Indoor cats left alone for hours need something to hunt. We are a pet brand selling online and want an automatic cat-and-mouse floor toy: a soft mouse runs round by itself, vanishes and pops up again, while the cat stalks, scratches and sits on it. Owners want fast and slow play, mouse and bird sounds and a simple way to switch it off.

It lives on hard floors and carpet, among hair and litter dust. Cats grab the mouse and hold it, and this must hurt neither cat nor drive. Owners must be able to take the mouse off for washing without tools. Top and front must look good in a small picture. The toy travels singly by parcel, so it should pack flat with nothing delicate standing out, and arrive working. Returns cost us more than small savings on parts do, but this is a low-priced product and cost matters a great deal. We expect to sell 50,000 a year.

It charges from any USB-C lead at 5 V; allow for a plug body of 12.35 × 6.5 mm.

| Need | Target or limit |
|---|---|
| Footprint, over everything | 320 × 320 mm at most |
| Height, mouse out / packed | 105 / 75 mm at most |
| Mass | 700 g at most |
| Cat standing on top | 60 N |
| Paw pressing down on the mouse | 30 N |
| Push on the control | 50 N |
| Mouse speed, fast play | at least 0.35 m/s |
| Hide and reappear, fast play | at least once a second |
| Force to hold the running mouse back | 1 N at most |
| Play on one charge | 2 hours |
| Parcel drop | works after 1 m, packed |

# The design

**What the cat does to it**

Three loads shape the toy: 60 N on the top, 30 N down on the mouse, and a paw that simply stops the mouse. The last happens all day, so it must be normal running and not a fault. Heights below are from the ground.

**Making the mouse vanish**

1. *A deck with openings and slots.* A mouse on a stem in one narrow, continuous slot is simple, but never hides. A ring-shaped trench wide enough for its body would cut the middle of the deck loose. I use four curved openings, 35.5 mm wide and about 85 mm long, for a body 28 mm wide and 56 mm long. A 5 mm slot joins the front pair and another the rear pair. Two solid bridges at the sides hide the mouse, twice a turn, and tie the deck together.

2. *One motor and a fixed ring cam.* A second motor on the arm would need sliding contacts, as the arm turns endlessly. Instead the arm hinges 15 mm from the centre and rides on a cam wall at 50 mm radius. The mouse must sink about 37 mm, from 89 mm at its crown to clear the ribs under the bridges by 3 mm. A vertical slide would need a cam that high. With the mouse 86 mm from the hinge and the cam about 35 mm from it, the cam falls only about 16.5 mm, on ramps of 37° at most.

3. *One way only.* The mouse always runs nose first, so one transistor drives the motor.

**Standing a cat over a turning arm**

4. *A fixed centre post.* If the deck rested on the turning hub, 60 N on its 3.3 mm mean washer radius at a friction of 0.2 would cost 40 mN m, more than the drive's 30. So a steel post stands still, the hub turns on it, and the weight goes from deck to post to a fifth foot. At the post's 3.2 mm clip groove that is 60 N / 8 mm² = 7.5 MPa.

5. *Ribs under the deck.* The 2 mm deck has a triangular grid of ribs 11 mm deep, running over the bridges into the rim. They are shallower where arm and mouse pass. The deck is sunk 6 mm, so the rim stands 4 mm above the 2 mm felt and covers its edge from claws.

**Driving it and letting go**

6. *Motor and gears.* A 300-size motor at 4,400 rpm drives four spur stages: 3 × 3 × 3.2 × 3.5 = 100.8 to 1. At the hub that gives 0.45 mN m × 100.8 × 2/3 = 30 mN m. I estimate 15 mN m on greased ramps and 20 dry. A single worm at some 30% efficiency would leave 14, too little.

7. *Slip clutch.* A sprung disc is meant to click over six detents at 70 to 80 mN m, so the drive pulls the mouse with up to 80 / 101 = 0.8 N. The stalled motor could give roughly 3.7 V / 461 rad/s × 0.48 A × 67 = 260 mN m, so at full drive the clutch slips first.

8. *Arm.* It is acetal, for sliding on cam and pin. A 30 N paw over the stem bends the web above the cam: 30 × 51 / (3.8 × 10.4² / 6) = 22 MPa. Applied 20 mm toward the nose, it twists the 7.1 mm deep tip to about 25 MPa in shear, equivalent to 43 MPa, against a yield of 65.

9. *Mouse.* Plush covers a hollow ABS core that snaps onto the stem. A fingernail on a tongue under the belly frees it for washing.

**Face, power and sound**

10. *A cat's face holds the controls.* The nose is the button and the mouth holds the USB-C port, so one board behind the face serves both. After 0.7 mm the button's flange lands on the shell, which is to keep a 50 N push off the switch.

11. *Cell and speaker sit at the front,* under the front slot, where the arm never comes down. The cell gives 0.7 Ah × 3.7 V = 2.6 Wh, or 2.1 hours at 1.21 W. One cover closes over both and rises as a guard round board and leads. Seven wires run as one taped band with about 155 mm free, so the shell lifts off with its plugs in. No wire crosses a moving joint.

**Making 50,000 a year**

- Shell, base, cover, face, button and mouse core: moulded ABS, with walls of mostly 1.4 to 2 mm and draft along the pull. The shell needs one slide, for the holes in its front wall.
- Gears, gearbox, hub and arm: moulded acetal. The clutch disc is PA6, to run against an acetal gear.
- Centre post: cold-headed steel, its groove rolled, then nickel-plated.
- Felt, foam pad, tail and belly: die-cut. Mouse skin: formed plush.
- Clutch and arm springs: coiled spring steel wire. Board: two-layer FR4.
- Bought: motor, cell with protection and thermistor, speaker, socket, switch, connectors, axles, hinge pin, clips, washer, feet, pompom and screws.

**Building and opening it**

1. Press the post into the gearbox floor, screw on the motor, press in the axles, add the gears, grease, and close.
2. Screw the gearbox inside the cam and pass its plug through the cam wall.
3. Fit cell, speaker, wires and cover.
4. Build clutch, arm and spring on the hub; drop it on the greased post under washer and clip.
5. Fit felt, face, button and board to the shell, plug in, and lower the shell over stem and post.
6. Drive four screws from below, stick on the feet and snap on the mouse.

For service, the mouse comes off first, then the same four screws open the toy. There is no separate battery door.

**Check against the brief**

| Target | Verdict |
|---|---|
| Footprint | Met: 280 × about 283 mm, over the face |
| Height | Met: 89 mm, or 92 with the mouse pushed up; 68 packed, mouse under a bridge |
| Mass | Expected to be met: estimated at 515 g, perhaps 585; to be weighed |
| 60 N on top | To be tested. A paw 60 mm in front of the centre may sink the slot's lip 6.7 mm, with 7.3 mm of room over the arm. A paw on the lip itself sinks it further, so the deck must be stiffer there |
| 30 N on the mouse | To be tested. The arm sees 43 MPa with the paw 20 mm from the stem, but about 62 at the end of the rump, 29 mm away, close to its yield of 65, so the tip must be thicker |
| 50 N on the control | The switch is bypassed only if the wall gives less than 1.3 − 0.3 − 0.7 = 0.3 mm, to be tested; if not, add ribs there |
| Speed | Met at the cell's nominal 3.7 V: 0.44 m/s, about 0.40 on the ramps. The ramps set the winding: with the cell nearly empty, at some 3.4 V, one for 4,000 rpm would give only 0.36 × 3.4 / 3.7 = 0.33 m/s there. The one for 4,400 rpm gives 1.1 times as much, 0.36 m/s: too close on an estimated torque, which must be measured first |
| Hide and reappear | Met: 210° / 253°/s = 0.8 s at the longest, 0.9 with the cell nearly empty |
| Holding force | To be tested: 0.8 N from the drive if the clutch slips at 80 mN m, and about 0.1 N more where the mouse runs down a ramp. Over 1 N, the clutch spring must be softer |
| 2 hours' play | Not shown: 2.6 Wh / 1.21 W = 2.1 hours is only 7% over, on a guessed power. If it measures above 1.3 W, the cell must grow. I reckon 1 W for a motor at 4,000 rpm. At 4,400 that becomes 1 W × 1.1² = 1.21 W at most, even if all of it grew with the square of the speed |
| USB-C plug | Met: the recess is 14 × 7.6 mm at its mouth and 13.7 × 7.3 at its floor, with corners of 1 mm radius, so even a sharp-cornered body of 12.35 × 6.5 mm enters fully. Round ends would stop a plug body whose corners have less than about 2 mm radius. Charging from any lead needs 5.1 kΩ from each CC pin to ground, not in the model yet |
| Parcel drop | To be tested |
| Play, sounds, off | The nose steps through four modes and off; their speeds and sounds are still to be programmed |
| Carpet, hair, litter | To be tested: litter falls in through the openings, some 30 mm outside the greased cam. If it still reaches the cam, that needs a wiper |
| Chewing | Open: the glued eyes and pompom could be swallowed, so they must be sewn on |
| Cost | Not costed; must be before release |

The tightest place is the climb: I estimate 2 mm between mouse and opening at the closest. The tail brushes the edges, so it is a limp strip. Dry ramps take two thirds of the drive's torque, so the grease matters.

design.py (build123d, millimetres) builds the pieces and their assembly, and ends with product, the parts list, where each made piece names the folder of its shop programs. Its other words: bodies: what moves as one, the first standing still; joins: how the copies of a body hold; joints: a tree, each at 0 in the pose drawn; stops: copies that meet at the end of a range; couples: gears, screws, belts and cables; followers: pushed along until they touch; springs: their two ends; cables: drawn only; order: each copy with the way it comes from, and how far; show: about six seconds of the product at work; set: formed after fitting; flexes: a piece that bends as the hinge; bends: pressed aside as the other moves; carries: the load of its use; yearly: how many are made in a year; spec: the ratings, loads, sizes and flows of such a product; turn: leaves its place by turning; drives: what moves each axis; tools: tool points with their payload. Part 1 of 2:

FILE: design.py
"""Cat toy: a geared motor swings an arm under a felt deck, and a ring cam lifts the mouse on its end through the openings."""

import math

from build123d import *


def tan(degrees):
    return math.tan(math.radians(degrees))


def polar(radius, degrees):
    return Vector(radius, 0, 0).rotate(Axis.Z, degrees)


# Moulding
WALL = 2
THIN_WALL = 1.5
RIB = 1.2
DRAFT = 0.6  # posts, bosses and tall ribs
SIDE_DRAFT = 1.5  # walls of the small mouldings
RUN = 0.2  # play of a moulded running fit, on the diameter
FINE = 0.1  # play in the bores of gears, hub and arm, which are moulded on ground pins and greased
TIGHT = 0.02  # interference of a knurled steel pin in acetal
PRESS = 0.05  # interference of a plain one
KNURL_RIDGES, KNURL_H = 16, 0.04
SLIP = 0.1  # play of a pin that only stands in its hole
LEAD_IN = 0.3
ROOT_R = 0.6  # inside corners

# Thread-forming screws: size, length, pilot hole, clearance hole, head and its height
CASE_SCREW = dict(d=2.9, length=9.5, pilot=2.3, clear=3.2, head=5.5, high=2.4)
SMALL_SCREW = dict(d=2.2, length=6.5, pilot=1.7, clear=2.5, head=4.2, high=1.8)
BOSS_D = 4.6
PILOT_DEPTH = 6.5

# Shell. Angles round the deck count from the middle of the front wall.
ACROSS_FLATS = 280
ACROSS_BOWS = 298
BOW_R = 260
SKIRT_Z = 2
RIM_Z = 68
LEAN = 7
CORNER_R = 3
RIM_R = 2.4
POCKET_INSET = 14.5
POCKET_DRAFT = 5
DECK_Z = 62
DECK_UNDER = DECK_Z - WALL
FELT = 2
FELT_GAP = 0.2
PATH_R = 101
OPENING_W = 35.5
OPENING_SPAN = 48
FRONT_OPENING = 58
REAR_OPENING = 152
OPENINGS = (FRONT_OPENING, -FRONT_OPENING, REAR_OPENING, -REAR_OPENING)
OPENING_REACH = OPENING_SPAN / 2 - math.degrees(OPENING_W / 2 / PATH_R)
SLOTS = [(0, FRONT_OPENING), (180, 180 - REAR_OPENING)]  # middle, and reach to each side
SLOT_W = 5
SLOT_BLEND = 5
PAW_R = 0.6
POST_X, POST_Y = 53, 121
POST_D = 6.2
POST_END = 24
POST_CORE_D = 3.4  # cored from under the felt
WALL_RIB_X = 22
WALL_RIB_DEPTH = (3.5, 1)  # at the base's lip and under the rim
DECK_RIB, DECK_RIB_H, DECK_RIB_PITCH = 1.5, 11, 36
DECK_RIB_END = 35  # slope of the ribs' free ends
TO_WALL = 160
DECK_RIBS = [(90, 0, -94, 93), (90, 1, -86, 70), (90, 2, -23, 53), (90, 3, -6, 70), (30, -2, -61, 32), (30, -1, -77, TO_WALL), (30, 0, -79, TO_WALL), (30, 1, -82, 70),
             (30, 2, -TO_WALL, 48)]  # heading, pitches to the left of the centre, start and end; each has its mirror image
RIBS_OVER_ARM = [(-95, 4), (-45, DECK_RIB_H), (55, DECK_RIB_H), (95, 4)]  # y and depth: the slots' lips sag most
RIBS_OVER_MOUSE = [(90, DECK_RIB_H), (104, 5.2), (112, 5.2), (128, DECK_RIB_H)]  # radius and depth under the bridges
DECK_BOSS_D = 9  # seats the deck on the centre post
DECK_SEAT_H, DECK_SEAT_FLARE = 2.5, 1.1
SPRUE_AT, SPRUE_HOLE_D = (14, 0), 5  # the sprue is drilled out, under the felt

# Cat face: x across, y up the wall from the nose, z out of the wall
NOSE_Z = 32
FACE_PROUD = 4
FACE_DRAFT = 8
FACE_EDGE_R = 1.5
CHIN, JAW, CHEEK, TEMPLE = (0, -21.5), (20, -17.5), (34.3, 4), (32.6, 12.5)
EAR_ROOT, EAR_TIP, EAR_NOTCH, BROW = (31.6, 14.5), (26.6, 36), (16.5, 24.5), (0, 31.5)
EAR_R = 2.6
EYE_AT, EYE_SIZE, EYE_TILT = (17, 11), (12.4, 7), 28
WHISKERS = [((13, -2.2), (23, -2.2)), ((13, -4.7), (22, -6.3)), ((12.5, -7.3), (22.5, -10.7))]
WHISKER_W = 0.9
RELIEF, RELIEF_R = 0.5, 0.4
NOSE_CORNERS = [(-1.7, 0.6), (0, -1.2), (1.7, 0.6)]
NOSE_R = 4.8
NOSE_PROUD = 1.2
NOSE_FLANGE = 1
NOSE_STEM_D = 2.4
PORT_Y = -13
PORT_RECESS, PORT_R = (14, 7.6), 1  # takes the 12.35 x 6.5 body of a USB Type-C plug, even with sharp corners
PORT_FLOOR = 1.5
USB_SHELL = (8.94, 3.26)  # USB Type-C receptacle, upright
USB_MOUTH = (8.34, 2.56)
USB_TONGUE = (6.69, 0.7)
USB_H = 7.5
PEGS = [(-23, -8), (23, -8), (-20, 16), (20, 16)]  # heat-staked inside the wall
PEG_D = 2.4
PEG_HEAD = (4.4, 1)
PORT_WINDOW, NOSE_WINDOW_D = (12, 6.5), 6  # in the wall, behind port and nose

# Circuit board, in the face's coordinates
BOARD = (44, 31, 1.2)
BOARD_Y = -4
BOARD_R = 2
BOARD_TOP = PORT_FLOOR - USB_H
BOARD_BACK = BOARD_TOP - BOARD[2]
BOARD_SCREWS = [(-18, -4), (18, -4)]
SWITCH_SIZE, SWITCH_BODY_H, SWITCH_H, PLUNGER_D = 6, 3.5, 5, 3.4
SWITCH_TRAVEL, SWITCH_PRELOAD = 1.3, 0.3  # the rubber dome keeps the nose out against its flange
NOSE_TRAVEL = 0.7  # then the flange lands on the shell's wall, with the switch closed and short of its end
LEAD_PITCH = 2  # JST PH
SOCKET_DEEP, SOCKET_H, PLUG_H = 4.5, 6, 8
SOCKET_Y = 7.5
CELL_SOCKET_X, MOTOR_SOCKET_X, SPEAKER_SOCKET_X = -12, 0, 12
WIRE_D = 1  # 26 AWG
WIRE_BEND = 3 * WIRE_D
FOLD_X = 23  # the spare lead lies in an S across the guard, and bends this far from its middle

# Base
FLOOR_Z = SKIRT_Z + 1.8
BASE_GAP = 0.3
LIP_Z = 10
LIP_W = 2.2
SOCKET_D = 10
SOCKET_Z = 30
SCREW_WELL_D = 6.6
FLOOR_RINGS = (78, 106)
FLOOR_SPOKES = 8
FLOOR_RIB_H = 1
FOOT_D, FOOT_H, FOOT_AT = 12, 3, 130

# Cell, speaker and their cover
CELL = (30.5, 42, 6.3)  # a 603040 pouch at its largest, with the protection board across its lead end
CELL_ROOM = 1
CELL_AT = (-22, -81)
FENCE_H = 2.5
FOAM = (24, 34, 3)
FOAM_SQUEEZE = 1
SPEAKER_D, SPEAKER_H, SPEAKER_RIM_H, SPEAKER_MAGNET_D = 27, 5, 2.6, 14
SPEAKER_AT = (22, -81)
SPEAKER_SEAT = 0.8
SPEAKER_TAB_R = 10.5
SOUND_HOLE_D = 3.2
SOUND_RINGS = [(0, 1), (5, 6), (10, 12)]  # radius and number of holes
COVER = (100, 56)
COVER_Y = -81
COVER_R = 6
COVER_CEILING = FLOOR_Z + CELL[2] + FOAM[2] - FOAM_SQUEEZE
COVER_SCREWS = [(-43.5, COVER_Y), (43.5, COVER_Y)]
GUARD_W, GUARD_Y, GUARD_Z = 70, -135, DECK_UNDER - 0.5  # with wall and deck it shuts the board and its leads in
GUARD_WALL = 2.3
LEAD_NOTCH, MOTOR_NOTCH = (34, WIRE_D), (6, 2 * WIRE_D)  # the front notch grips the wires on the floor
WIRE_PASS = (8.5, 6.5)  # passes the 5.8 x 4.5 body of a JST PHR-2 plug

# Motor and gear train
MOTOR_D, MOTOR_L = 24.4, 12.3  # 300-size can
MOTOR_BOSS = (6.2, 1.4)
MOTOR_SHAFT_D, MOTOR_SHAFT_L = 2, 6.5
MOTOR_SCREW_D, MOTOR_SCREW_L, MOTOR_SCREW_R, MOTOR_SCREW_ANGLE = 2, 4, 8, 150
MOTOR_SCREW_HEAD = (4, 1.6)
MOTOR_TAB = (1.2, 2, 0.4)
MOTOR_RPM = 4400  # keeps the mouse fast enough on the ramps with the cell nearly empty
MODULE = 0.5
PRESSURE_ANGLE = 20
SHIFT = 0.3  # plus on the pinions, minus on the wheels
BACKLASH = 0.1  # all off the wheels
PINION_TEETH = 10
WHEEL_TEETH = (30, 30, 32, 35)  # from the motor to the output: 100.8 to 1
WHEEL_FACE = (2, 2, 2.5, 3)
WHEEL_Z = (20, 22.4, 24.8, 29.6)
PINION_FACE = (4, 3.3, 3.3, 5.6)
MESH_HEADINGS = (-140, -120, -65, 45)  # from each wheel to the pinion that drives it
END_PLAY = 0.3
AXLE_D, AXLE_L = 1.5, 14
AXLE_Z = (17.9, 18.5, 21)
AXLE_BOSS_D = 3.4
GEARBOX_Z = 17
GEARBOX_FLOOR = GEARBOX_Z + WALL
GEARBOX_R = 24.5
GEARBOX_EAVES, GEARBOX_ROOF_R = 25.5, 14.5  # the roof slopes away under the lowered arm
GEARBOX_CEILING = WHEEL_Z[2] + WHEEL_FACE[2] + PINION_FACE[3] + END_PLAY
GEARBOX_LIP = (1, 1.2)
EAR_AT, EAR_D = 30, 7.4
MOUNT_ANGLE, CLOSE_ANGLE = 0, 60
HATCH_D, HATCH_Z = 19, 36.5  # the output gear goes in through this collar

# Slip clutch, on the hub's barrel. The gear is loose; the disc is keyed to the hub's skirt, and rides up out of the gear's grooves
BARREL_D = 8
CLIP = dict(groove=6, outer=12, high=0.7)  # DIN 6799
CLIP_PLAY, CLIP_LIP = 0.05, 1.2
CLIP_Z = WHEEL_Z[3] - CLIP["high"]
BARREL_Z = CLIP_Z - CLIP_LIP
DISC_D, DISC_H = 12.4, 2
DISC_Z = WHEEL_Z[3] + WHEEL_FACE[3]
LUGS, LUG_W = 3, 2.4
DETENTS, DETENT_H, DETENT_W, DETENT_FLANK = 6, 0.6, 2.2, 45
CLUTCH_SPRING = dict(wire=0.8, outer=10.4, active_coils=2.5, free_length=10.1, fitted_length=5.8)  # 9.2 N on the crests: the greased detents slip at 70 to 80 mN m
CLUTCH_SPRING_Z = DISC_Z + DISC_H

# Hub, arm and cam
POSE = 5
HUB_Z, HUB_TOP = 37.3, 45.5
HUB_D, HUB_LEDGE = 21, 11
SKIRT_D, SKIRT_END, HUB_CAP = 15.2, DISC_Z + 0.5, 2.2
HINGE_R, HINGE_Z = 15, 42
PIN_D, PIN_L = 2, 16
SLEEVE_D, SLEEVE_L = 4.4, 10.2
FORK_GAP, FORK_W, FORK_END = 10.4, 16, 3.4
ARM_L = PATH_R - HINGE_R
WEB = 3.8
WEB_TOP, WEB_ROOT = 2.4, -4.5
TIP_FROM, TIP_UNDER, TIP_TOP = 64, 1, 8.5  # the tip is swept up, and clears the floor on the cam's low dwell
LEDGE_TOP, SPRING_LEDGE, SPRING_LEDGE_W = -3, (4.5, 9), 7
HEEL = 6
LIFT_UP, LIFT_DOWN = 2, 24  # the heel limits the lift by a paw; the cam's low dwell limits the drop
STEM, STEM_W = 2.5, 10
KEEL_R, KEEL_Z, KEEL_SPAN = WEB / 2, -8, (31, 47)
CAM_R, CAM_W = 50, 2
RAMP_SLOT_SIDE, RAMP_BRIDGE_SIDE, RAMP_BLEND = 10.5, 23.5, 6  # degrees from the middle of each opening
ARM_SPRING = dict(wire=0.4, radius=2.8, coils=4, pitch=0.5, leg=8, free=80)
ARM_SPRING_Y = 2.4

# Centre post: it stands still, and leads a cat's weight from the deck to the middle foot. The hub turns on it
SPINDLE_D, SPINDLE_LOW_D, SPINDLE_SEAT_D = 4, 4.2, 5  # the hub's upper and lower journal, and the seat in the gearbox
JOURNAL_L = 4
SPINDLE_HEAD = (7.4, 1.5)
SPINDLE_Z = GEARBOX_Z - SPINDLE_HEAD[1]
SPINDLE_BOSS_D, SPINDLE_BOSS_Z = 7.8, WHEEL_Z[2] - 0.5
WASHER = (4.3, 9, 0.8)
POST_CLIP = dict(groove=3.2, outer=7, high=0.6)  # DIN 6799
POST_CLIP_Z = HUB_TOP + WASHER[2]  # the cam lifts the hub against washer and clip, so its end play lies below it

# Mouse: x toward the nose, y toward the centre, z up from the belly; rows of x, half width, height
BELLY_Z = 67.5
STEM_Y = -2  # the mouse sits inboard of its stem, as it swings outward when it dives
BODY_ROWS = [(-29, 6.4, 9), (-25.5, 7.4, 12), (-22, 8.7, 14.4), (-18, 10.4, 16.8), (-13, 12.4, 19.4), (-8, 13.7, 21), (-3, 14.2, 21.5), (2, 14.2, 21.5), (7, 13.8, 20.8), (12, 11.8, 18),
             (16.5, 8.8, 13.2), (21, 6.6, 10), (25, 4.8, 7.6)]
SNOUT_TIP = [(26.3, 3.9, 6.5), (27, 2.8, 5.4)]
RUMP_X, CROWN = BODY_ROWS[0][0], max(row[2] for row in BODY_ROWS)
TAIL = 2.5
TAIL_L = 21
TAIL_EDGE = [(0, 6.4), (-5, 5.8), (-11, 4.4), (-17.5, 3.5)]  # x from the seam, and half width
TAIL_TAB = (7, 6.4)  # sewn in between belly and skin
TAIL_SWING = 50
SECTIONS = 20
PLUSH = 2
BELLY = 1
CORE_WALL = 1.4
CORE_SOCKET_Z = (2, 16)  # mouth and floor
CATCH_Z, CATCH_W, CATCH_T, CATCH_SLIT = 6.5, 5, 1.4, 1  # the mouse goes on with 6 N; a fingernail on the tongue's end frees it for washing
BARB, BARB_W, BARB_LEAD, BARB_LAND = 0.7, 4, 30, 0.4
CATCH_ROOM = 0.2  # between hook and barb, with the stem's end on the socket's floor
MOUSE_EYE_AT = (16.5, 7.4, 7.2)
MOUSE_EYE = (6, 7, 1)
EYE_BEDDING = 0.4
POMPOM_D, POMPOM_AT = 6, (25.5, 0, 6.5)

POSTS = [(x * POST_X, y * POST_Y) for x in (-1, 1) for y in (-1, 1)]
FACE = Pos(0, -ACROSS_FLATS / 2 + (NOSE_Z - SKIRT_Z) * tan(LEAN), NOSE_Z) * Rot(90 - LEAN, 0, 0)


def gear_centres():
    """Motor, the three axles and the centre post."""
    centres = [Vector(0, 0, 0)]
    for teeth, heading in zip(WHEEL_TEETH[::-1], MESH_HEADINGS[::-1]):
        centres.insert(0, centres[0] + polar(MODULE * (teeth + PINION_TEETH) / 2, heading))
    return centres


def gear_angles():
    """How the same five stand so that each tooth faces a gap."""
    angles = [POSE - 90]
    for teeth, heading in zip(WHEEL_TEETH[::-1], MESH_HEADINGS[::-1]):
        angles.insert(0, (heading + 180 + 180 / PINION_TEETH - (angles[0] - heading) * teeth / PINION_TEETH) % 360)
    return angles


CENTRES = gear_centres()
MOTOR_AT = CENTRES[0]
MOTOR_SCREWS = [polar(side * MOTOR_SCREW_R, MOTOR_SCREW_ANGLE) for side in (1, -1)]
MOUNTS = [polar(EAR_AT, MOUNT_ANGLE + 120 * k) for k in range(3)]
CLOSERS = [polar(EAR_AT, CLOSE_ANGLE + 120 * k) for k in range(3)]
FEET = [*(polar(FOOT_AT, 45 + 90 * k) for k in range(4)), Vector(0, 0, 0)]


# Features that many pieces share


def turned(*profile):
    """A solid of revolution about z, from points (radius, z)."""
    with BuildPart() as part:
        with BuildSketch(Plane.XZ):
            with BuildLine():
                Polyline(*profile, close=True)
            make_face()
        revolve(axis=Axis.Z)
    return part.part


def boss(d, root, tip, draft=DRAFT, lead=0):
    """A round boss or core pin, d across at its tip and wider by the draft toward its root."""
    wide, back = d / 2 + abs(tip - root) * tan(draft), math.copysign(lead, root - tip)
    end = [(d / 2, tip + back), (d / 2 - lead, tip)] if lead else [(d / 2, tip)]
    return turned((0, root), (wide, root), *end, (0, tip))


def rounded_end(room, end, radius=ROOT_R):
    """The room with the edge of its lowest (0) or highest (-1) face rounded: an inside corner of the moulding."""
    return room.fillet(radius, room.faces().sort_by(Axis.Z)[end].outer_wire().edges())


def roots(part, z, spots, reach):
    """The edges at height z where the bosses on those spots meet their wall."""
    circles = [e for e in part.edges().filter_by(GeomType.CIRCLE) if abs(e.center().Z - z) < 0.01 and reach / 2 < e.radius < reach]
    return [e for e in circles if any((e.arc_center - Vector(spot) - Vector(0, 0, z)).length < 0.01 for spot in spots)]


def bore(d, mouth, end, lead=LEAD_IN):
    """A pin hole with a lead-in at its mouth."""
    return turned((0, mouth), (d / 2 + lead, mouth), (d / 2, mouth + math.copysign(lead, end - mouth)), (d / 2, end), (0, end))


def pilot(screw, mouth, end):
    """A drafted, blind pilot hole for a thread-forming screw, with a lead-in."""
    r, back = screw["pilot"] / 2 + screw["d"] * tan(DRAFT), math.copysign(LEAD_IN, end - mouth)
    return turned((0, mouth), (r + LEAD_IN, mouth), (r, mouth + back), (r - abs(end - mouth) * tan(DRAFT), end), (0, end))


def ring(radius, width, root, tip, draft=DRAFT):
    """A round rib, of that width at its tip."""
    foot = width / 2 + abs(tip - root) * tan(draft)
    return turned((radius - foot, root), (radius + foot, root), (radius + width / 2, tip), (radius - width / 2, tip))


def knurl(d, start, end):
    """A straight knurl, rolled on a pin of that diameter."""
    with BuildPart() as band:
        with BuildSketch(Plane.XY.offset(start)):
            Polygon([polar(d / 2 + KNURL_H * (-1) ** k, k * 180 / KNURL_RIDGES) for k in range(2 * KNURL_RIDGES)], align=None)
        extrude(amount=end - start)
    return band.part


def drafted(sketch, root, tip, draft):
    """The sketch, laid at the height root and drawn in by the draft up or down to tip."""
    plane = Plane.XY.offset(root) if tip > root else Plane((0, 0, root), x_dir=(1, 0, 0), z_dir=(0, 0, -1))
    laid = sketch if tip > root else sketch.mirror(Plane.XZ)
    faces = [f if f.normal_at().Z > 0 else -f for f in laid.faces()]
    with BuildPart() as part:
        extrude([plane * f for f in faces], abs(tip - root), taper=draft)
    return part.part


def oblong(width, depth, radius=0, at=(0, 0)):
    with BuildSketch() as sketch:
        with Locations(at):
            RectangleRounded(width, depth, radius) if radius else Rectangle(width, depth)
    return sketch.sketch


def stadium(size, grow=0, at=(0, 0)):
    with BuildSketch() as sketch:
        with Locations(at):
            SlotOverall(size[0] + 2 * grow, size[1] + 2 * grow)
    return sketch.sketch


# Shell and scratch pad


def octagon(inset):
    """Four flats and four bowed corners, that far inside the shell's foot."""
    with BuildSketch() as sketch:
        Rectangle(ACROSS_FLATS - 2 * inset, ACROSS_FLATS - 2 * inset)
        for k in range(4):
            with Locations(polar(ACROSS_BOWS / 2 - BOW_R, 45 + 90 * k)):
                Circle(BOW_R - inset, mode=Mode.INTERSECT)
    return sketch.sketch


def leaning(inset, top):
    """All that lies that far inside the leaning wall, from the foot up to top."""
    return drafted(octagon(inset), SKIRT_Z, top, LEAN)


def curved_slot(radius, middle, reach, width):
    """A slot round the centre, whose end arcs lie reach degrees to each side of its middle."""
    with BuildSketch() as sketch:
        SlotArc(Edge.make_circle(radius, start_angle=-reach, end_angle=reach), width, rotation=middle - 90)
    return sketch.sketch


def openings(grow=0):
    """Two pairs of curved openings, each pair joined by a slot."""
    with BuildSketch() as sketch:
        for middle in OPENINGS:
            add(curved_slot(PATH_R, middle, OPENING_REACH, OPENING_W + 2 * grow))
        for middle, reach in SLOTS:
            add(curved_slot(PATH_R, middle, reach, SLOT_W + 2 * grow))
        throats = [v for v in sketch.vertices() if abs(abs(math.hypot(v.X, v.Y) - PATH_R) - SLOT_W / 2 - grow) < 0.01]
        fillet(throats, SLOT_BLEND - grow)
    return sketch.sketch


def deck_ribs():
    """A grid of triangles under the middle of the deck, which runs out over both bridges and up into the rim"""
    above = RIM_Z - WALL + 0.2 - DECK_UNDER
    high, thick = above + DECK_RIB_H, DECK_RIB + 2 * above * tan(DRAFT)
    run, lean = high * tan(DECK_RIB_END), high * tan(DRAFT)
    with BuildPart() as ribs:
        for heading, pitches, start, end in DECK_RIBS:
            length = end - start + 2 * above * tan(DECK_RIB_END)
            with Locations(Rot(0, 0, heading) * Pos((start + end) / 2, pitches * DECK_RIB_PITCH, DECK_UNDER + above) * Rot(-90, 0, 0)):
                Wedge(length, high, thick, run, lean, length - run, thick - lean, align=(Align.CENTER, Align.MIN, Align.CENTER))
        mirror(about=Plane.YZ)
        add(leaning(WALL / 2, RIM_Z), mode=Mode.INTERSECT)
        # They are shallower where the raised arm passes under the slots, and where the lowered mouse passes under the bridges
        with BuildSketch(Plane.YZ):
            for lip, deep in (RIBS_OVER_ARM[:2], RIBS_OVER_ARM[:1:-1]):
                Polygon(*[(y, DECK_UNDER - depth) for y, depth in (lip, deep, (lip[0], deep[1]))], align=None)
        extrude(amount=TO_WALL, both=True, mode=Mode.SUBTRACT)
        add(turned(*[(radius, DECK_UNDER - depth) for radius, depth in RIBS_OVER_MOUSE]), mode=Mode.SUBTRACT)
    return ribs.part


def wall_rib(across, x):
    """An upright rib inside a wall that is so far across, x from its middle. Its foot rests on the base's lip, and its head runs into the rim."""
    with BuildPart() as part:
        for z, depth in zip((LIP_Z, RIM_Z - WALL + 0.2), WALL_RIB_DEPTH):
            y = across / 2 - WALL - (z - SKIRT_Z) * tan(LEAN)
            with BuildSketch(Plane.XY.offset(z)):
                Polygon((x - RIB / 2, y - depth), (x + RIB / 2, y - depth), (x + RIB / 2 + 0.4, y + 0.6), (x - RIB / 2 - 0.4, y + 0.6), align=None)
        loft(ruled=True)
    return part.part


def front_holes(reach):
    """The windows and the holes for the face panel, as the mould's level slide forms them."""
    slant = WALL * tan(LEAN) + RUN
    mid_wall = lambda x, y: (FACE * Pos(x, y, -WALL / 2)).position
    with BuildPart() as part:
        with BuildSketch(Plane.XZ.offset(-mid_wall(0, 0).Y - 4 * WALL)):
            with Locations((0, mid_wall(0, PORT_Y).Z)):
                RectangleRounded(*PORT_WINDOW, 2)
            for spots, d in ((PEGS, PEG_D), (BOARD_SCREWS, BOSS_D + RUN), ([(0, 0)], NOSE_WINDOW_D)):
                with Locations([(x, mid_wall(x, y).Z) for x, y in spots]):
                    Circle((d + slant) / 2)
        extrude(amount=reach)
    return part.part


def make_shell():
    with BuildPart() as shell:
        # Leaning wall with a rounded rim, hollow from below
        add(leaning(0, RIM_Z))
        fillet([e for e in shell.edges() if e.bounding_box().size.Z > 1], CORNER_R)
        fillet(shell.faces().sort_by(Axis.Z)[-1].edges(), RIM_R)
        fillet(shell.faces().sort_by(Axis.Z)[0].edges(), PAW_R)
        add(rounded_end(leaning(WALL, RIM_Z - WALL), -1), mode=Mode.SUBTRACT)
        # Sunken deck on its ribs
        add(drafted(octagon(POCKET_INSET - WALL), RIM_Z - WALL, DECK_UNDER, POCKET_DRAFT))
        add(deck_ribs())
        add(drafted(octagon(POCKET_INSET), RIM_Z, DECK_Z, POCKET_DRAFT), mode=Mode.SUBTRACT)
        fillet(shell.faces().filter_by(Plane.XY).sort_by(Axis.Z)[-1].inner_wires()[0].edges(), RIM_R)
        # Openings and slots, rounded for paws
        extrude(openings().moved(Pos(0, 0, DECK_UNDER)), WALL, dir=(0, 0, 1), mode=Mode.SUBTRACT)
        deck = [f for f in shell.faces().filter_by(Plane.XY) if abs(f.center().Z - DECK_Z) < 0.01 or abs(f.center().Z - DECK_UNDER) < 0.01]
        fillet([e for f in deck for wire in f.inner_wires() for e in wire.edges()], PAW_R)
        # Seat on the centre post. Its funnel finds the post, and lets the deck tilt on it
        boss_end, seat = DECK_UNDER - DECK_RIB_H, SPINDLE_D / 2 + RUN
        add(boss(DECK_BOSS_D, DECK_UNDER, boss_end))
        add(turned((0, DECK_UNDER), (seat, DECK_UNDER), (seat + 0.05, DECK_UNDER - DECK_SEAT_H), (seat + DECK_SEAT_FLARE, boss_end), (0, boss_end)), mode=Mode.SUBTRACT)
        with Locations(SPRUE_AT):
            add(boss(SPRUE_HOLE_D, DECK_UNDER, DECK_Z, draft=0), mode=Mode.SUBTRACT)
        # Two ribs on each wall but the front one
        bow_at_rib = ACROSS_BOWS - WALL_RIB_X**2 / BOW_R
        for angle in (a for a in range(0, 360, 45) if a != 180):
            for x in (-WALL_RIB_X, WALL_RIB_X):
                add(wall_rib(bow_at_rib if angle % 90 else ACROSS_FLATS, x).rotate(Axis.Z, angle))
        # Screw posts
        pilot_end = POST_END + CASE_SCREW["length"]
        with Locations(POSTS):
            add(boss(POST_D, DECK_UNDER, POST_END, lead=LEAD_IN))
            add(pilot(CASE_SCREW, POST_END, pilot_end), mode=Mode.SUBTRACT)
            add(boss(POST_CORE_D, DECK_Z, pilot_end + THIN_WALL), mode=Mode.SUBTRACT)
        fillet(roots(shell, DECK_UNDER, POSTS, POST_D), ROOT_R)
        add(front_holes(8 * WALL), mode=Mode.SUBTRACT)
    return shell.part


def pad_outline():
    with BuildSketch() as sketch:
        add(octagon(POCKET_INSET + (RIM_Z - DECK_Z) * tan(POCKET_DRAFT) + RUN))
        add(openings(FELT_GAP), mode=Mode.SUBTRACT)
    return sketch.sketch


def make_scratch_pad():
    with BuildPart() as pad:
        extrude(pad_outline(), FELT, dir=(0, 0, 1))
    return pad.part


# Cat face and what lies behind it


def face_outline():
    with BuildSketch() as sketch:
        with BuildLine():
            jaw = TangentArc(CHIN, JAW, tangent=(1, 0))
            cheek = TangentArc(JAW, CHEEK, tangent=jaw % 1)
            TangentArc(CHEEK, TEMPLE, tangent=cheek % 1)
            Polyline(TEMPLE, EAR_ROOT, EAR_TIP, EAR_NOTCH)
            TangentArc(BROW, EAR_NOTCH, tangent=(1, 0))
            mirror(about=Plane.YZ)
        make_face()
        at = lambda spot: [v for v in sketch.vertices() if math.dist((abs(v.X), v.Y), spot) < 0.01]
        fillet(at(EAR_TIP), EAR_R)
        fillet(at(TEMPLE), 3 * EAR_R)
        fillet(at(EAR_ROOT), EAR_R)
        fillet(at(EAR_NOTCH), EAR_R / 4)
    return sketch.sketch


def face_pocket():
    with BuildSketch() as sketch:
        add(face_outline())
        offset(amount=-WALL)
    return sketch.sketch


def nose_outline(grow=0):
    with BuildSketch() as sketch:
        Polygon(*NOSE_CORNERS, align=None)
        offset(amount=NOSE_R + grow)
    return sketch.sketch


def port_recess():
    return drafted(oblong(*PORT_RECESS, PORT_R, (0, PORT_Y)), FACE_PROUD, PORT_FLOOR, 3)


def make_face_panel(staked=True):
    back = FACE_PROUD - WALL
    with BuildPart() as panel:
        extrude(face_outline(), FACE_PROUD, dir=(0, 0, 1))
        draft(panel.faces().filter_by(Plane.XY, reverse=True), Plane.XY, FACE_DRAFT)
        fillet(panel.faces().sort_by(Axis.Z)[-1].edges(), FACE_EDGE_R)
        extrude(face_pocket(), back, dir=(0, 0, 1), mode=Mode.SUBTRACT)
        # Eyes and whiskers in relief
        with BuildSketch(Plane.XY.offset(FACE_PROUD)):
            length, height = EYE_SIZE
            with BuildSketch(mode=Mode.PRIVATE) as eye:
                with BuildLine():
                    ThreePointArc((-length / 2, 0), (0, height / 2), (length / 2, 0))
                    ThreePointArc((length / 2, 0), (0, -height / 2), (-length / 2, 0))
                make_face()
                fillet(eye.vertices(), 1)
            with Locations(Location(EYE_AT, EYE_TILT)):
                add(eye.sketch)
            for start, end in WHISKERS:
                SlotArc(Edge.make_line(start, end), WHISKER_W)
            mirror(about=Plane.YZ)
        extrude(amount=RELIEF, dir=(0, 0, 1))
        fillet([edge for top in panel.faces().group_by(Axis.Z)[-1] for edge in top.edges()], RELIEF_R)
        # Nose hole, and the mouth with the port in its floor
        extrude(nose_outline(RUN / 2 + 0.05), FACE_PROUD, dir=(0, 0, 1), mode=Mode.SUBTRACT)
        extrude(oblong(PORT_RECESS[0] + 2, PORT_RECESS[1] + 2, PORT_R + 1, (0, PORT_Y)), back, dir=(0, 0, 1))
        add(port_recess(), mode=Mode.SUBTRACT)
        extrude(stadium(USB_SHELL, RUN, (0, PORT_Y)), PORT_FLOOR, dir=(0, 0, 1), mode=Mode.SUBTRACT)
        # Bosses for the board, and pegs whose ends are melted over inside the wall
        with Locations(BOARD_SCREWS):
            add(boss(BOSS_D, back, BOARD_TOP, lead=LEAD_IN))
            add(pilot(SMALL_SCREW, BOARD_TOP, back), mode=Mode.SUBTRACT)
        fillet(roots(panel, back, BOARD_SCREWS, BOSS_D), ROOT_R)
        head_d, head_h = PEG_HEAD
        with Locations(PEGS):
            if staked:
                add(boss(PEG_D, back, -WALL))
                add(boss(head_d - 0.8, -WALL, -WALL - head_h, draft=22))
            else:
                add(boss(PEG_D - 0.06, back, -WALL - head_h * ((head_d - 0.4) / PEG_D) ** 2))
    return panel.part


def make_nose_button():
    back, tip = FACE_PROUD - WALL, FACE_PROUD + NOSE_PROUD
    with BuildPart() as nose:
        add(drafted(nose_outline(), back, tip, DRAFT))
        fillet(nose.faces().sort_by(Axis.Z)[-1].edges(), NOSE_PROUD - 0.2)
        # The flange stops it both ways, on the panel and on the shell's wall; the stem bears on the switch
        extrude(nose_outline(NOSE_FLANGE).moved(Pos(0, 0, back)), back - NOSE_TRAVEL, dir=(0, 0, -1))
        add(rounded_end(drafted(nose_outline(-RIB), NOSE_TRAVEL, tip - THIN_WALL, SIDE_DRAFT), -1), mode=Mode.SUBTRACT)
        add(boss(NOSE_STEM_D, tip - THIN_WALL, BOARD_TOP + SWITCH_H - SWITCH_PRELOAD))
    return nose.part


def make_board():
    with BuildPart() as board:
        extrude(oblong(BOARD[0], BOARD[1], BOARD_R, (0, BOARD_Y)), BOARD[2], dir=(0, 0, 1))
        with Locations(BOARD_SCREWS):
            Hole(SMALL_SCREW["clear"] / 2)
    return board.part


def make_usb_socket():
    with BuildPart() as socket:
        extrude(stadium(USB_SHELL), USB_H, dir=(0, 0, 1))
        extrude(stadium(USB_MOUTH).moved(Pos(0, 0, USB_H)), 6.2, dir=(0, 0, -1), mode=Mode.SUBTRACT)
        extrude(oblong(*USB_TONGUE), USB_H - 1.5, dir=(0, 0, 1))
    return socket.part


def make_switch():
    with BuildPart() as switch:
        extrude(oblong(SWITCH_SIZE, SWITCH_SIZE), SWITCH_BODY_H, dir=(0, 0, 1))
        add(boss(PLUNGER_D + 0.1, SWITCH_BODY_H, 1, draft=0), mode=Mode.SUBTRACT)
    return switch.part


def make_switch_plunger():
    return boss(PLUNGER_D, 1 + SWITCH_TRAVEL - SWITCH_PRELOAD, SWITCH_H - SWITCH_PRELOAD, draft=0, lead=0.2)


def plug_section(ways, grip=0):
    """A JST PH housing with its keying rib."""
    with BuildSketch() as sketch:
        Rectangle(ways * LEAD_PITCH + 0.8 + grip, SOCKET_DEEP - 1.2 + grip)
        with Locations((0, SOCKET_DEEP / 2 - 0.6)):
            Rectangle(1, 0.6)
    return sketch.sketch


def make_lead_socket(ways):
    with BuildPart() as socket:
        extrude(oblong(ways * LEAD_PITCH + 1.9, SOCKET_DEEP), SOCKET_H, dir=(0, 0, 1))
        extrude(plug_section(ways).moved(Pos(0, 0, SOCKET_H)), SOCKET_H - 1.5, dir=(0, 0, -1), mode=Mode.SUBTRACT)
    return socket.part


def make_lead_plug(ways):
    with BuildPart() as plug:
        extrude(plug_section(ways, 2 * TIGHT).moved(Pos(0, 0, 1.5)), PLUG_H - 1.5, dir=(0, 0, 1))
        extrude(oblong(ways * LEAD_PITCH + 1.8, SOCKET_DEEP - 1.2).moved(Pos(0, 0, PLUG_H)), 0.8, dir=(0, 0, -1))
    return plug.part


# Base with its ring cam


def arm_tilt(angle):
    """Degrees that the arm hangs below level at that angle from the front: up at the slots, down at the bridges."""
    length = RAMP_SLOT_SIDE + RAMP_BRIDGE_SIDE
    angle = 180 - abs(180 - abs(angle))
    run = min(max(min(angle - FRONT_OPENING, REAR_OPENING - angle) + RAMP_SLOT_SIDE, 0), length)
    eased = lambda s: s * s / (2 * RAMP_BLEND) if s < RAMP_BLEND else s - RAMP_BLEND / 2
    full = length - RAMP_BLEND
    return LIFT_DOWN * (eased(run) if run < length / 2 else full - eased(length - run)) / full


def cam_point(along, angle):
    """Where the arm's round keel touches the cam, that far along the arm."""
    keel = lambda x, a: (Vector(x, 0, KEEL_Z).rotate(Axis.Y, arm_tilt(a)) + Vector(HINGE_R, 0, HINGE_Z)).rotate(Axis.Z, a - 90)
    up = (keel(along + 1, angle) - keel(along, angle)).cross(keel(along, angle + 0.01) - keel(along, angle - 0.01))
    return keel(along, angle) - up.normalized() * KEEL_R


def cam():
    """The cam wall: its top is the surface that the keel sweeps. It is greased, and its ramps are 37 degrees at most."""
    angles = list(range(-6, 187))
    rails = [Edge.make_spline([cam_point(along, a) for a in angles], parameters=angles) for along in (KEEL_SPAN[0] - 3, KEEL_SPAN[1] + 3)]
    with BuildPart() as wall:
        add(ring(CAM_R, CAM_W, FLOOR_Z, HINGE_Z + KEEL_Z))
        split(bisect_by=Plane.YZ)
        add(Solid.extrude(Face.make_surface_from_curves(*rails), (0, 0, HINGE_Z)), mode=Mode.SUBTRACT)
        mirror(about=Plane.YZ)
    return wall.part


def screw_wells():
    with BuildPart() as wells:
        with Locations(POSTS):
            add(boss(SCREW_WELL_D, SKIRT_Z, POST_END - WALL))
            add(boss(CASE_SCREW["clear"], SKIRT_Z, POST_END, draft=0))
    return wells.part


def wire_pass():
    """The motor's lead and its plug go through the foot of the cam wall; its steel comes up through the floor."""
    return drafted(oblong(WIRE_PASS[0], 4.4, at=(0, -CAM_R)), SKIRT_Z, FLOOR_Z + WIRE_PASS[1], 3)


def grille(root, tip):
    """The pins that form the sound holes."""
    with BuildPart() as pins:
        for radius, count in SOUND_RINGS:
            with PolarLocations(radius, count):
                add(boss(SOUND_HOLE_D, root, tip))
    return pins.part


def make_base():
    rib_top = FLOOR_Z + FLOOR_RIB_H
    with BuildPart() as base:
        # Floor with a lip that the shell's ribs stand on
        add(leaning(WALL + BASE_GAP, LIP_Z))
        add(rounded_end(drafted(octagon(WALL + BASE_GAP + LIP_W), LIP_Z, FLOOR_Z, 1), 0), mode=Mode.SUBTRACT)
        # Low rings and spokes, which stop short of the cell cover
        with BuildPart():
            for radius in FLOOR_RINGS:
                add(ring(radius, RIB, FLOOR_Z, rib_top))
            with BuildSketch(Plane.XY.offset(FLOOR_Z)):
                with PolarLocations((CAM_R + FLOOR_RINGS[-1]) / 2, FLOOR_SPOKES, 180 / FLOOR_SPOKES):
                    Rectangle(FLOOR_RINGS[-1] - CAM_R, RIB)
            extrude(amount=FLOOR_RIB_H)
            extrude(oblong(COVER[0] + 1, COVER[1] + 1, COVER_R, (0, COVER_Y)), rib_top, dir=(0, 0, 1), mode=Mode.SUBTRACT)
        # Sockets for the shell's posts
        with Locations(POSTS):
            add(boss(SOCKET_D, FLOOR_Z, SOCKET_Z))
            add(boss(POST_D + RUN + 0.1, SOCKET_Z, POST_END), mode=Mode.SUBTRACT)
            add(bore(POST_D + RUN, SOCKET_Z, POST_END + 1, lead=0.6), mode=Mode.SUBTRACT)
        add(screw_wells(), mode=Mode.SUBTRACT)
        # Cam, and the pillars of the gearbox
        add(cam())
        add(wire_pass(), mode=Mode.SUBTRACT)
        for spots, top in ((MOUNTS, GEARBOX_Z), (COVER_SCREWS, COVER_CEILING)):
            with Locations(spots):
                add(boss(BOSS_D, FLOOR_Z, top, lead=LEAD_IN))
                add(pilot(SMALL_SCREW, top, top - PILOT_DEPTH), mode=Mode.SUBTRACT)
        with Locations(MOUNTS):
            add(boss(BOSS_D / 2, SKIRT_Z, GEARBOX_Z - PILOT_DEPTH - THIN_WALL), mode=Mode.SUBTRACT)
        fillet(roots(base, FLOOR_Z, MOUNTS + COVER_SCREWS, BOSS_D) + roots(base, FLOOR_Z, POSTS, SOCKET_D), ROOT_R)
        # Fence for the cell, open at its leads; ring, seat and sound holes for the speaker
        with BuildSketch(Plane.XY.offset(FLOOR_Z)):
            with Locations(CELL_AT):
                RectangleRounded(CELL[0] + CELL_ROOM + 2 * RIB, CELL[1] + CELL_ROOM + 2 * RIB, RIB + 0.5)
                RectangleRounded(CELL[0] + CELL_ROOM, CELL[1] + CELL_ROOM, 0.5, mode=Mode.SUBTRACT)
            with Locations((CELL_SOCKET_X, CELL_AT[1] - CELL[1] / 2)):
                Rectangle(4 * LEAD_PITCH, 6, mode=Mode.SUBTRACT)
        extrude(amount=FENCE_H)
        with Locations(SPEAKER_AT):
            inside, seat = SPEAKER_D / 2 + RUN / 2, FLOOR_Z + SPEAKER_SEAT
            add(turned((inside - 1.2, FLOOR_Z), (inside + RIB, FLOOR_Z), (inside + RIB - 0.1, FLOOR_Z + FENCE_H), (inside + 0.1, FLOOR_Z + FENCE_H), (inside, seat), (inside - 1.2, seat)))
            add(grille(FLOOR_Z, SKIRT_Z), mode=Mode.SUBTRACT)
        # Recesses for the feet; over the middle one stands the pillar of the centre post
        over_foot = FOOT_H + RIB
        with Locations(FEET):
            add(boss(FOOT_D + 4, FLOOR_Z, over_foot, draft=20))
            add(boss(FOOT_D + 0.6, SKIRT_Z, FOOT_H, draft=10), mode=Mode.SUBTRACT)
        add(ring((SPINDLE_HEAD[0] - THIN_WALL) / 2, THIN_WALL, over_foot, SPINDLE_Z))
    return base.part


def make_foot():
    return turned((0, 0), (FOOT_D / 2, 0), (FOOT_D / 2 - 1, -FOOT_H), (0, -FOOT_H))


def make_cell():
    with BuildPart() as cell:
        Box(*CELL, align=(Align.CENTER, Align.CENTER, Align.MIN))
        fillet(cell.edges().filter_by(Axis.Y), 1.5)
    return cell.part


def foam_outline():
    return oblong(FOAM[0], FOAM[1], 2)


def make_cell_pad():
    with BuildPart() as pad:
        extrude(foam_outline(), FOAM[2], dir=(0, 0, 1))
    return pad.part


def make_speaker():
    """The magnet stands on z = 0 and the cone faces up."""
    rim, magnet, back = SPEAKER_D / 2, SPEAKER_MAGNET_D / 2, SPEAKER_H - SPEAKER_RIM_H
    return turned((0, 0), (magnet, 0), (magnet, back), (rim, back), (rim, SPEAKER_H), (rim - 1.5, SPEAKER_H), (rim - 1.5, SPEAKER_H - 0.6), (0, SPEAKER_H - 1.2))


def cover_room():
    """The inside of the cell cover, with the notches for the leads; its edge stands on z = 0."""
    with BuildPart() as room:
        add(rounded_end(drafted(oblong(COVER[0] - 2 * THIN_WALL, COVER[1] - 2 * THIN_WALL, COVER_R - THIN_WALL), 0, COVER_CEILING - FLOOR_Z, SIDE_DRAFT), -1))
        for (width, height), side in ((LEAD_NOTCH, -1), (MOTOR_NOTCH, 1)):
            add(drafted(oblong(width, 6, at=(0, side * (COVER[1] / 2 - 1))), 0, height, 3))
    return room.part


def make_cell_cover():
    ceiling, front, high = COVER_CEILING - FLOOR_Z, -COVER[1] / 2, GUARD_Z - FLOOR_Z
    with BuildPart() as cover:
        add(drafted(oblong(*COVER, COVER_R), 0, ceiling + THIN_WALL, SIDE_DRAFT))
        fillet(cover.faces().sort_by(Axis.Z)[-1].edges(), 1)
        # Guard round the board and the folds of its leads; its open side leans with the shell's wall
        back, tip = front + THIN_WALL + 0.5, GUARD_Y - COVER_Y
        with BuildSketch(mode=Mode.PRIVATE) as guard:
            with Locations((0, (back + tip) / 2)):
                Rectangle(GUARD_W, back - tip)
            with Locations((0, (back + tip) / 2 - GUARD_WALL)):
                Rectangle(GUARD_W - 2 * GUARD_WALL, back - tip, mode=Mode.SUBTRACT)
            fillet(guard.vertices().group_by(Axis.Y)[-1], GUARD_WALL + 1)
            fillet([v for v in guard.vertices() if abs(v.Y - back + GUARD_WALL) < 0.01], 1)
        add(drafted(guard.sketch, 0, high, DRAFT))
        split(bisect_by=Plane((0, tip, 0), z_dir=(0, 1, -tan(LEAN))))
        add(cover_room(), mode=Mode.SUBTRACT)
        # Grille over the speaker's back: the sound also comes up through the deck's openings
        with Locations((SPEAKER_AT[0], SPEAKER_AT[1] - COVER_Y)):
            add(grille(ceiling, ceiling + THIN_WALL), mode=Mode.SUBTRACT)
        # Collars that find the base's bosses
        with Locations([(x, y - COVER_Y) for x, y in COVER_SCREWS]):
            add(boss(BOSS_D + RUN + 2 * RIB, ceiling, ceiling - 1.5))
            add(bore(BOSS_D + RUN, ceiling - 1.5, ceiling, lead=0.2), mode=Mode.SUBTRACT)
            add(bore(SMALL_SCREW["clear"], ceiling + THIN_WALL, ceiling, lead=0.1), mode=Mode.SUBTRACT)
    return cover.part


# Motor, gears and gearbox


def make_motor():
    with BuildPart() as motor:
        add(boss(MOTOR_D, 0, -MOTOR_L, draft=0, lead=0.6))
        add(boss(MOTOR_BOSS[0], 0, MOTOR_BOSS[1], draft=0, lead=0.2))
        add(boss(MOTOR_SHAFT_D + 0.04, MOTOR_BOSS[1], 1 - MOTOR_L, draft=0), mode=Mode.SUBTRACT)
        with Locations(MOTOR_SCREWS):
            add(boss(MOTOR_SCREW_D, 0, -2.5, draft=0), mode=Mode.SUBTRACT)
        with Locations([(side * LEAD_PITCH / 2 - MOTOR_AT.X, -MOTOR_D / 2 - MOTOR_TAB[1] / 4, 1.5 - MOTOR_L) for side in (-1, 1)]):
            Box(*MOTOR_TAB)
    return motor.part


def make_motor_rotor():
    with BuildPart() as rotor:
        add(boss(MOTOR_SHAFT_D, 1.05 - MOTOR_L, MOTOR_SHAFT_L, draft=0, lead=0.2))
        add(knurl(MOTOR_SHAFT_D, MOTOR_SHAFT_L - PINION_FACE[0] + 0.5, MOTOR_SHAFT_L - 1))
    return rotor.part


def teeth_outline(teeth):
    """Involute teeth, the first on the x axis."""
    shift, thinning = (SHIFT, 0) if teeth == PINION_TEETH else (-SHIFT, BACKLASH)
    pitch, pressure = MODULE * teeth / 2, math.radians(PRESSURE_ANGLE)
    base, root, tip = pitch * math.cos(pressure), pitch + MODULE * (shift - 1.25), pitch + MODULE * (shift + 1)
    involute = lambda a: math.tan(a) - a
    thickness = MODULE * (math.pi / 2 + 2 * shift * math.tan(pressure)) - thinning
    half = lambda r: math.degrees(thickness / (2 * pitch) + involute(pressure) - involute(math.acos(min(base / r, 1))))
    flank, step = (base, 0.6 * base + 0.4 * tip, tip), 360 / teeth
    with BuildSketch() as sketch:
        with BuildLine():
            for middle in (k * step for k in range(teeth)):
                for side in (-1, 1):
                    Line(polar(root, middle + side * half(root)), polar(base, middle + side * half(base)))
                    ThreePointArc([polar(r, middle + side * half(r)) for r in flank])
                Line(polar(tip, middle - half(tip)), polar(tip, middle + half(tip)))
                Line(polar(root, middle + half(root)), polar(root, middle + step - half(root)))
        make_face()
    return sketch.sketch


def make_motor_pinion():
    with BuildPart() as pinion:
        extrude(teeth_outline(PINION_TEETH), PINION_FACE[0], dir=(0, 0, 1))
        add(bore(MOTOR_SHAFT_D - TIGHT, 0, PINION_FACE[0], lead=LEAD_IN / 2), mode=Mode.SUBTRACT)
    return pinion.part

def compound_gear(stage):
    """The wheel of that stage, with the pinion of the next on top."""
    top = WHEEL_FACE[stage] + PINION_FACE[stage + 1]
    with BuildPart() as gear:
        extrude(teeth_outline(WHEEL_TEETH[stage]), WHEEL_FACE[stage], dir=(0, 0, 1))
        extrude(teeth_outline(PINION_TEETH), top, dir=(0, 0, 1))
        add(bore(AXLE_D + FINE, 0, top), mode=Mode.SUBTRACT)
    return gear.part


def make_fast_gear():
    return compound_gear(0)


def make_slow_gear():
    return compound_gear(2)


def detents(end):
    """Radial ridges with sloping flanks, hanging from z = 0."""
    start = BARREL_D / 2 - 0.5
    with BuildPart() as ridges:
        for out in (polar(1, k * 360 / DETENTS) for k in range(DETENTS)):
            with BuildSketch(Plane(out * start, x_dir=out.rotate(Axis.Z, -90), z_dir=out)):
                Trapezoid(DETENT_W, DETENT_H, DETENT_FLANK, align=(Align.CENTER, Align.MIN))
            extrude(amount=end - start)
    return ridges.part


def make_output_gear():
    with BuildPart() as gear:
        extrude(teeth_outline(WHEEL_TEETH[3]), WHEEL_FACE[3], dir=(0, 0, 1))
        with Locations((0, 0, WHEEL_FACE[3])):
            add(detents(DISC_D / 2), mode=Mode.SUBTRACT)
        add(bore(BARREL_D + FINE, WHEEL_FACE[3], 0), mode=Mode.SUBTRACT)
    return gear.part


def make_clutch_disc():
    with BuildPart() as disc:
        with BuildSketch():
            Circle(DISC_D / 2)
            with PolarLocations(SKIRT_D / 4, LUGS):
                RectangleRounded(SKIRT_D / 2, LUG_W, ROOT_R)
        extrude(amount=DISC_H)
        add(detents(DISC_D / 2 - 0.3))
        add(bore(BARREL_D + 2 * RUN, DISC_H, -DETENT_H), mode=Mode.SUBTRACT)
    return disc.part


def post_profile():
    """The centre post as headed: radius and height above its head's underside."""
    r, low, seat, head, shoulder = SPINDLE_D / 2, SPINDLE_LOW_D / 2, SPINDLE_SEAT_D / 2, SPINDLE_HEAD[0] / 2, BARREL_Z - END_PLAY
    points = [(0, SPINDLE_Z), (head - 0.2, SPINDLE_Z), (head, SPINDLE_Z + 0.2), (head, GEARBOX_Z - 0.2), (head - 0.2, GEARBOX_Z), (seat, GEARBOX_Z),
              (seat, shoulder), (low, shoulder), (low, shoulder + JOURNAL_L), (r, shoulder + JOURNAL_L + LEAD_IN), (r, DECK_UNDER - LEAD_IN), (r - LEAD_IN, DECK_UNDER), (0, DECK_UNDER)]
    return [(radius, z - SPINDLE_Z) for radius, z in points]


def clip_groove(clip, z):
    """The groove of an E-clip, with its lower flank at z."""
    return ring(clip["groove"] / 2 + 1, 2, z, z + clip["high"] + CLIP_PLAY, draft=0)


def make_centre_post():
    with BuildPart() as post:
        add(turned(*post_profile()))
        add(clip_groove(POST_CLIP, POST_CLIP_Z - CLIP_PLAY - SPINDLE_Z), mode=Mode.SUBTRACT)
    return post.part


def tube(inner, outer, length):
    return ring((inner + outer) / 4, (outer - inner) / 2, 0, length, draft=0)


def make_clutch_spring():
    return tube(CLUTCH_SPRING["outer"] - 2 * CLUTCH_SPRING["wire"], CLUTCH_SPRING["outer"], CLUTCH_SPRING["fitted_length"])


def make_washer():
    return tube(*WASHER)


def make_clip(size):
    with BuildPart() as clip:
        add(tube(size["groove"], size["outer"], size["high"]))
        Box(size["outer"], 0.85 * size["groove"], size["high"], align=(Align.MIN, Align.CENTER, Align.MIN), mode=Mode.SUBTRACT)
    return clip.part


def dowel(d, length):
    lead = d / 10
    return turned((0, 0), (d / 2 - lead, 0), (d / 2, lead), (d / 2, length - lead), (d / 2 - lead, length), (0, length))


def eared(radius, spots):
    """A disc with a rounded ear out to each of the spots."""
    with BuildSketch() as sketch:
        Circle(radius)
        for spot in spots:
            SlotCenterPoint(spot * 0.8, spot, EAR_D)
    return sketch.sketch


def make_gearbox_floor():
    """Built with the motor's face on z = 0."""
    top = GEARBOX_FLOOR - GEARBOX_Z
    with BuildPart() as floor:
        extrude(eared(GEARBOX_R + THIN_WALL, MOUNTS + CLOSERS), top, dir=(0, 0, 1))
        # A lip centres the cover; it is broken where a motor screw comes close
        with BuildPart():
            add(ring(GEARBOX_R - RUN / 2 - GEARBOX_LIP[0] / 2 - 0.1, GEARBOX_LIP[0], top, top + GEARBOX_LIP[1], draft=5))
            with Locations(MOTOR_AT + max(MOTOR_SCREWS, key=MOTOR_AT.dot)):
                Cylinder(4, 10, mode=Mode.SUBTRACT)
        # Each gear stands on a boss, into which its axle is pressed
        for centre, wheel, axle in zip(CENTRES[1:], WHEEL_Z, AXLE_Z):
            with Locations(centre):
                add(boss(AXLE_BOSS_D, top, wheel - GEARBOX_Z - 0.05))
                add(bore(AXLE_D - PRESS, wheel - GEARBOX_Z - 0.05, axle - GEARBOX_Z, lead=0.15), mode=Mode.SUBTRACT)
        # The centre post is pressed in from below, up to its head
        add(boss(SPINDLE_BOSS_D, top, SPINDLE_BOSS_Z - GEARBOX_Z))
        add(bore(SPINDLE_SEAT_D - PRESS, 0, SPINDLE_BOSS_Z - GEARBOX_Z), mode=Mode.SUBTRACT)
        fillet(roots(floor, top, CENTRES[1:4], AXLE_BOSS_D) + roots(floor, top, CENTRES[4:], SPINDLE_BOSS_D), ROOT_R)
        # Motor seat
        with Locations(MOTOR_AT):
            add(bore(MOTOR_BOSS[0] + RUN, 0, top), mode=Mode.SUBTRACT)
            with Locations(MOTOR_SCREWS):
                add(bore(MOTOR_SCREW_D + 0.3, top, 0, lead=0.1), mode=Mode.SUBTRACT)
        # Bosses for the cover's screws, collars for the base's pillars
        with Locations(CLOSERS):
            add(boss(BOSS_D, 0, top - PILOT_DEPTH - RIB))
            add(pilot(SMALL_SCREW, top, top - PILOT_DEPTH), mode=Mode.SUBTRACT)
        with Locations(MOUNTS):
            add(boss(BOSS_D + RUN + 2, 0, -1.5))
            add(bore(BOSS_D + RUN, -1.5, 0, lead=0.2), mode=Mode.SUBTRACT)
            add(bore(SMALL_SCREW["clear"], top, 0, lead=0.1), mode=Mode.SUBTRACT)
    return floor.part


def gearbox_room(wall=0):
    """The inside of the gearbox's cover, or its outside, that much larger."""
    eaves, ceiling = GEARBOX_EAVES - GEARBOX_FLOOR + wall / 2, GEARBOX_CEILING - GEARBOX_FLOOR + wall
    with BuildPart() as room:
        add(turned((0, 0), (GEARBOX_R + wall, 0), (GEARBOX_R + wall - eaves * tan(1), eaves), (GEARBOX_ROOF_R + wall / 3, ceiling), (0, ceiling)))
        fillet([e for e in room.edges().filter_by(GeomType.CIRCLE) if e.center().Z > 0], ROOT_R + wall)
    return room.part


def make_gearbox_cover():
    """Built with its rim on z = 0."""
    ceiling, top = GEARBOX_CEILING - GEARBOX_FLOOR, HATCH_Z - GEARBOX_FLOOR
    with BuildPart() as cover:
        add(gearbox_room(THIN_WALL))
        extrude(eared(GEARBOX_R, CLOSERS), THIN_WALL, dir=(0, 0, 1))
        add(gearbox_room(), mode=Mode.SUBTRACT)
        # Collar under the hub's plate, which keeps hair out
        add(boss(HATCH_D + 2 * RIB, ceiling, top))
        # Bosses that take the axles' upper ends and keep the gears down; the last stands on the roof
        for stage, (centre, axle) in enumerate(zip(CENTRES[1:], AXLE_Z)):
            end = WHEEL_Z[stage] + WHEEL_FACE[stage] + PINION_FACE[stage + 1] + END_PLAY - GEARBOX_FLOOR
            with Locations(centre):
                add(boss(AXLE_BOSS_D + 0.2, ceiling, end if stage < 2 else top))
                add(bore(AXLE_D + SLIP, end, axle + AXLE_L + 0.3 - GEARBOX_FLOOR, lead=0.2), mode=Mode.SUBTRACT)
        add(bore(HATCH_D, top, ceiling), mode=Mode.SUBTRACT)
        with Locations(CLOSERS):
            add(bore(SMALL_SCREW["clear"], THIN_WALL, 0, lead=0.1), mode=Mode.SUBTRACT)
    return cover.part


# Hub and arm: x runs out along the arm


def hinge_hole(reach):
    """The hole for the hinge pin, formed by a slide."""
    with BuildPart() as hole:
        with Locations(Pos(HINGE_R, 0, HINGE_Z - HUB_Z) * Rot(-90, 0, 0)):
            add(boss(PIN_D - TIGHT, -FORK_W / 2 - 0.5, reach, draft=0))
            add(boss(PIN_D - TIGHT, FORK_W / 2 + 0.1, FORK_W / 2 - 0.5, draft=30))
            add(boss(PIN_D - TIGHT + 1.2 * tan(30), reach, FORK_W / 2 + 0.1, draft=0))
    return hole.part


def hub_bore():
    """A short journal at each end, and a drafted length between them."""
    low, high, end, top = (SPINDLE_LOW_D + FINE) / 2, (SPINDLE_D + FINE) / 2, BARREL_Z - HUB_Z, HUB_TOP - HUB_Z
    return turned((0, end), (low + LEAD_IN / 2, end), (low, end + LEAD_IN), (low, end + JOURNAL_L), (high, top - JOURNAL_L), (high, top), (0, top))


def make_hub():
    """Built with the underside of its plate on z = 0."""
    level, top, hem, end = (z - HUB_Z for z in (HINGE_Z, HUB_TOP, SKIRT_END, BARREL_Z))
    disc_top, cheek = CLUTCH_SPRING_Z - HUB_Z, (FORK_W - FORK_GAP) / 2
    spring_seat = disc_top + CLUTCH_SPRING["fitted_length"]
    with BuildPart() as hub:
        # Fork
        for side in (-1, 1):
            add(drafted(oblong(HINGE_R + FORK_END, cheek, at=((HINGE_R + FORK_END) / 2, side * (FORK_GAP + cheek) / 2)), 0, level + FORK_END, DRAFT))
        fillet(hub.edges().filter_by(Axis.Y).group_by(Axis.Z)[-1], FORK_END - 0.3)
        # Plate with a ledge for the arm's heel and spring
        with BuildSketch():
            Circle(HUB_D / 2)
            with Locations((HUB_LEDGE / 2, 0)):
                Rectangle(HUB_LEDGE, FORK_W - cheek)
        extrude(amount=level + LEDGE_TOP)
        # Cup over the clutch spring; its skirt has slots for the disc's lugs
        add(boss(SKIRT_D, 0, spring_seat + HUB_CAP, lead=0.6))
        add(boss(SKIRT_D, 0, hem))
        add(rounded_end(boss(DISC_D + RUN, hem, spring_seat), -1), mode=Mode.SUBTRACT)
        with PolarLocations(SKIRT_D / 2, LUGS):
            add(drafted(oblong(4, LUG_W + RUN + 0.1), hem, disc_top + 2 * DETENT_H, DRAFT), mode=Mode.SUBTRACT)
        # Barrel that turns on the centre post, with a plain seat for the output gear and the groove for its clip
        gear_top = DISC_Z - HUB_Z
        add(boss(BARREL_D, spring_seat, top, lead=LEAD_IN))
        add(boss(BARREL_D, spring_seat, gear_top))
        add(boss(BARREL_D, gear_top, end, draft=0, lead=LEAD_IN))
        add(clip_groove(CLIP, CLIP_Z - HUB_Z), mode=Mode.SUBTRACT)
        add(hub_bore(), mode=Mode.SUBTRACT)
        add(hinge_hole(HUB_D), mode=Mode.SUBTRACT)
    return hub.part


def make_hinge_pin():
    """Knurled where it sits in the fork's near cheek."""
    with BuildPart() as pin:
        add(dowel(PIN_D, PIN_L))
        add(knurl(PIN_D, LEAD_IN, (FORK_W - FORK_GAP) / 2 - 0.1))
    return pin.part


def barb(face, z, way):
    """Half of the mouse's catch, seen along its edge: a square ledge at that height on that face, with its ramp above (1) or below (-1)."""
    with BuildSketch() as sketch:
        land, ramp = z + way * BARB_LAND, z + way * (BARB_LAND + BARB / tan(BARB_LEAD))
        Polygon((face - 0.5, z), (face + BARB, z), (face + BARB, land), (face, ramp), (face - 0.5, ramp), align=None)
    return sketch.sketch


def make_arm():
    """Built about its hinge, level."""
    inner, outer, belly = ARM_L - STEM / 2, ARM_L + STEM / 2, BELLY_Z - HINGE_Z
    heel = (LEDGE_TOP + HEEL * math.sin(math.radians(LIFT_UP))) / math.cos(math.radians(LIFT_UP))
    with BuildPart() as arm:
        # Stem, a blade that runs on into the mouse's socket, drafted to both sides
        with BuildSketch(Plane.XZ) as stem:
            top = belly + CORE_SOCKET_Z[1]
            Polygon((inner, TIP_UNDER), (outer, TIP_UNDER), (outer, top), (inner, top), align=None)
            chamfer(stem.vertices().group_by(Axis.Y)[-1], 0.5)
        extrude(amount=STEM_W / 2, both=True, taper=DRAFT)
        with BuildSketch(Plane.XZ):
            add(barb(outer, belly + CATCH_Z + CATCH_ROOM, 1))
        extrude(amount=BARB_W / 2, both=True)
        # Web, deepest over the cam, with the heel that limits the lift
        with BuildSketch(Plane.XZ) as web:
            Polygon((-HEEL, heel), (-2, heel), (2, WEB_ROOT), (KEEL_SPAN[0] - 2, KEEL_Z), (TIP_FROM - 2, KEEL_Z), (ARM_L, TIP_UNDER + 0.1), (ARM_L, TIP_TOP),
                    (TIP_FROM, WEB_TOP), (-2, WEB_TOP), (-HEEL, 0), align=None)
            fillet([v for v in web.vertices() if abs(v.X - TIP_FROM) < 3], 20)
        extrude(amount=WEB / 2, both=True)
        # Round keel that rides on the cam
        with BuildSketch(Plane.YZ.offset(KEEL_SPAN[0])):
            with Locations((0, KEEL_Z)):
                Circle(KEEL_R)
        extrude(amount=KEEL_SPAN[1] - KEEL_SPAN[0])
        # Ledge for the spring's leg
        with BuildSketch(Plane.XZ):
            with Locations((SPRING_LEDGE[0], LEDGE_TOP)):
                Rectangle(SPRING_LEDGE[1] - SPRING_LEDGE[0], THIN_WALL, align=(Align.MIN, Align.MAX))
        extrude(amount=SPRING_LEDGE_W / 2, both=True)
        # Sleeve on the hinge pin
        for side in (90, -90):
            with Locations(Rot(side, 0, 0)):
                add(boss(SLEEVE_D, 0, SLEEVE_L / 2))
        for side in (90, -90):
            with Locations(Rot(side, 0, 0)):
                add(bore(PIN_D + FINE, SLEEVE_L / 2, 0, lead=0.2), mode=Mode.SUBTRACT)
    return arm.part
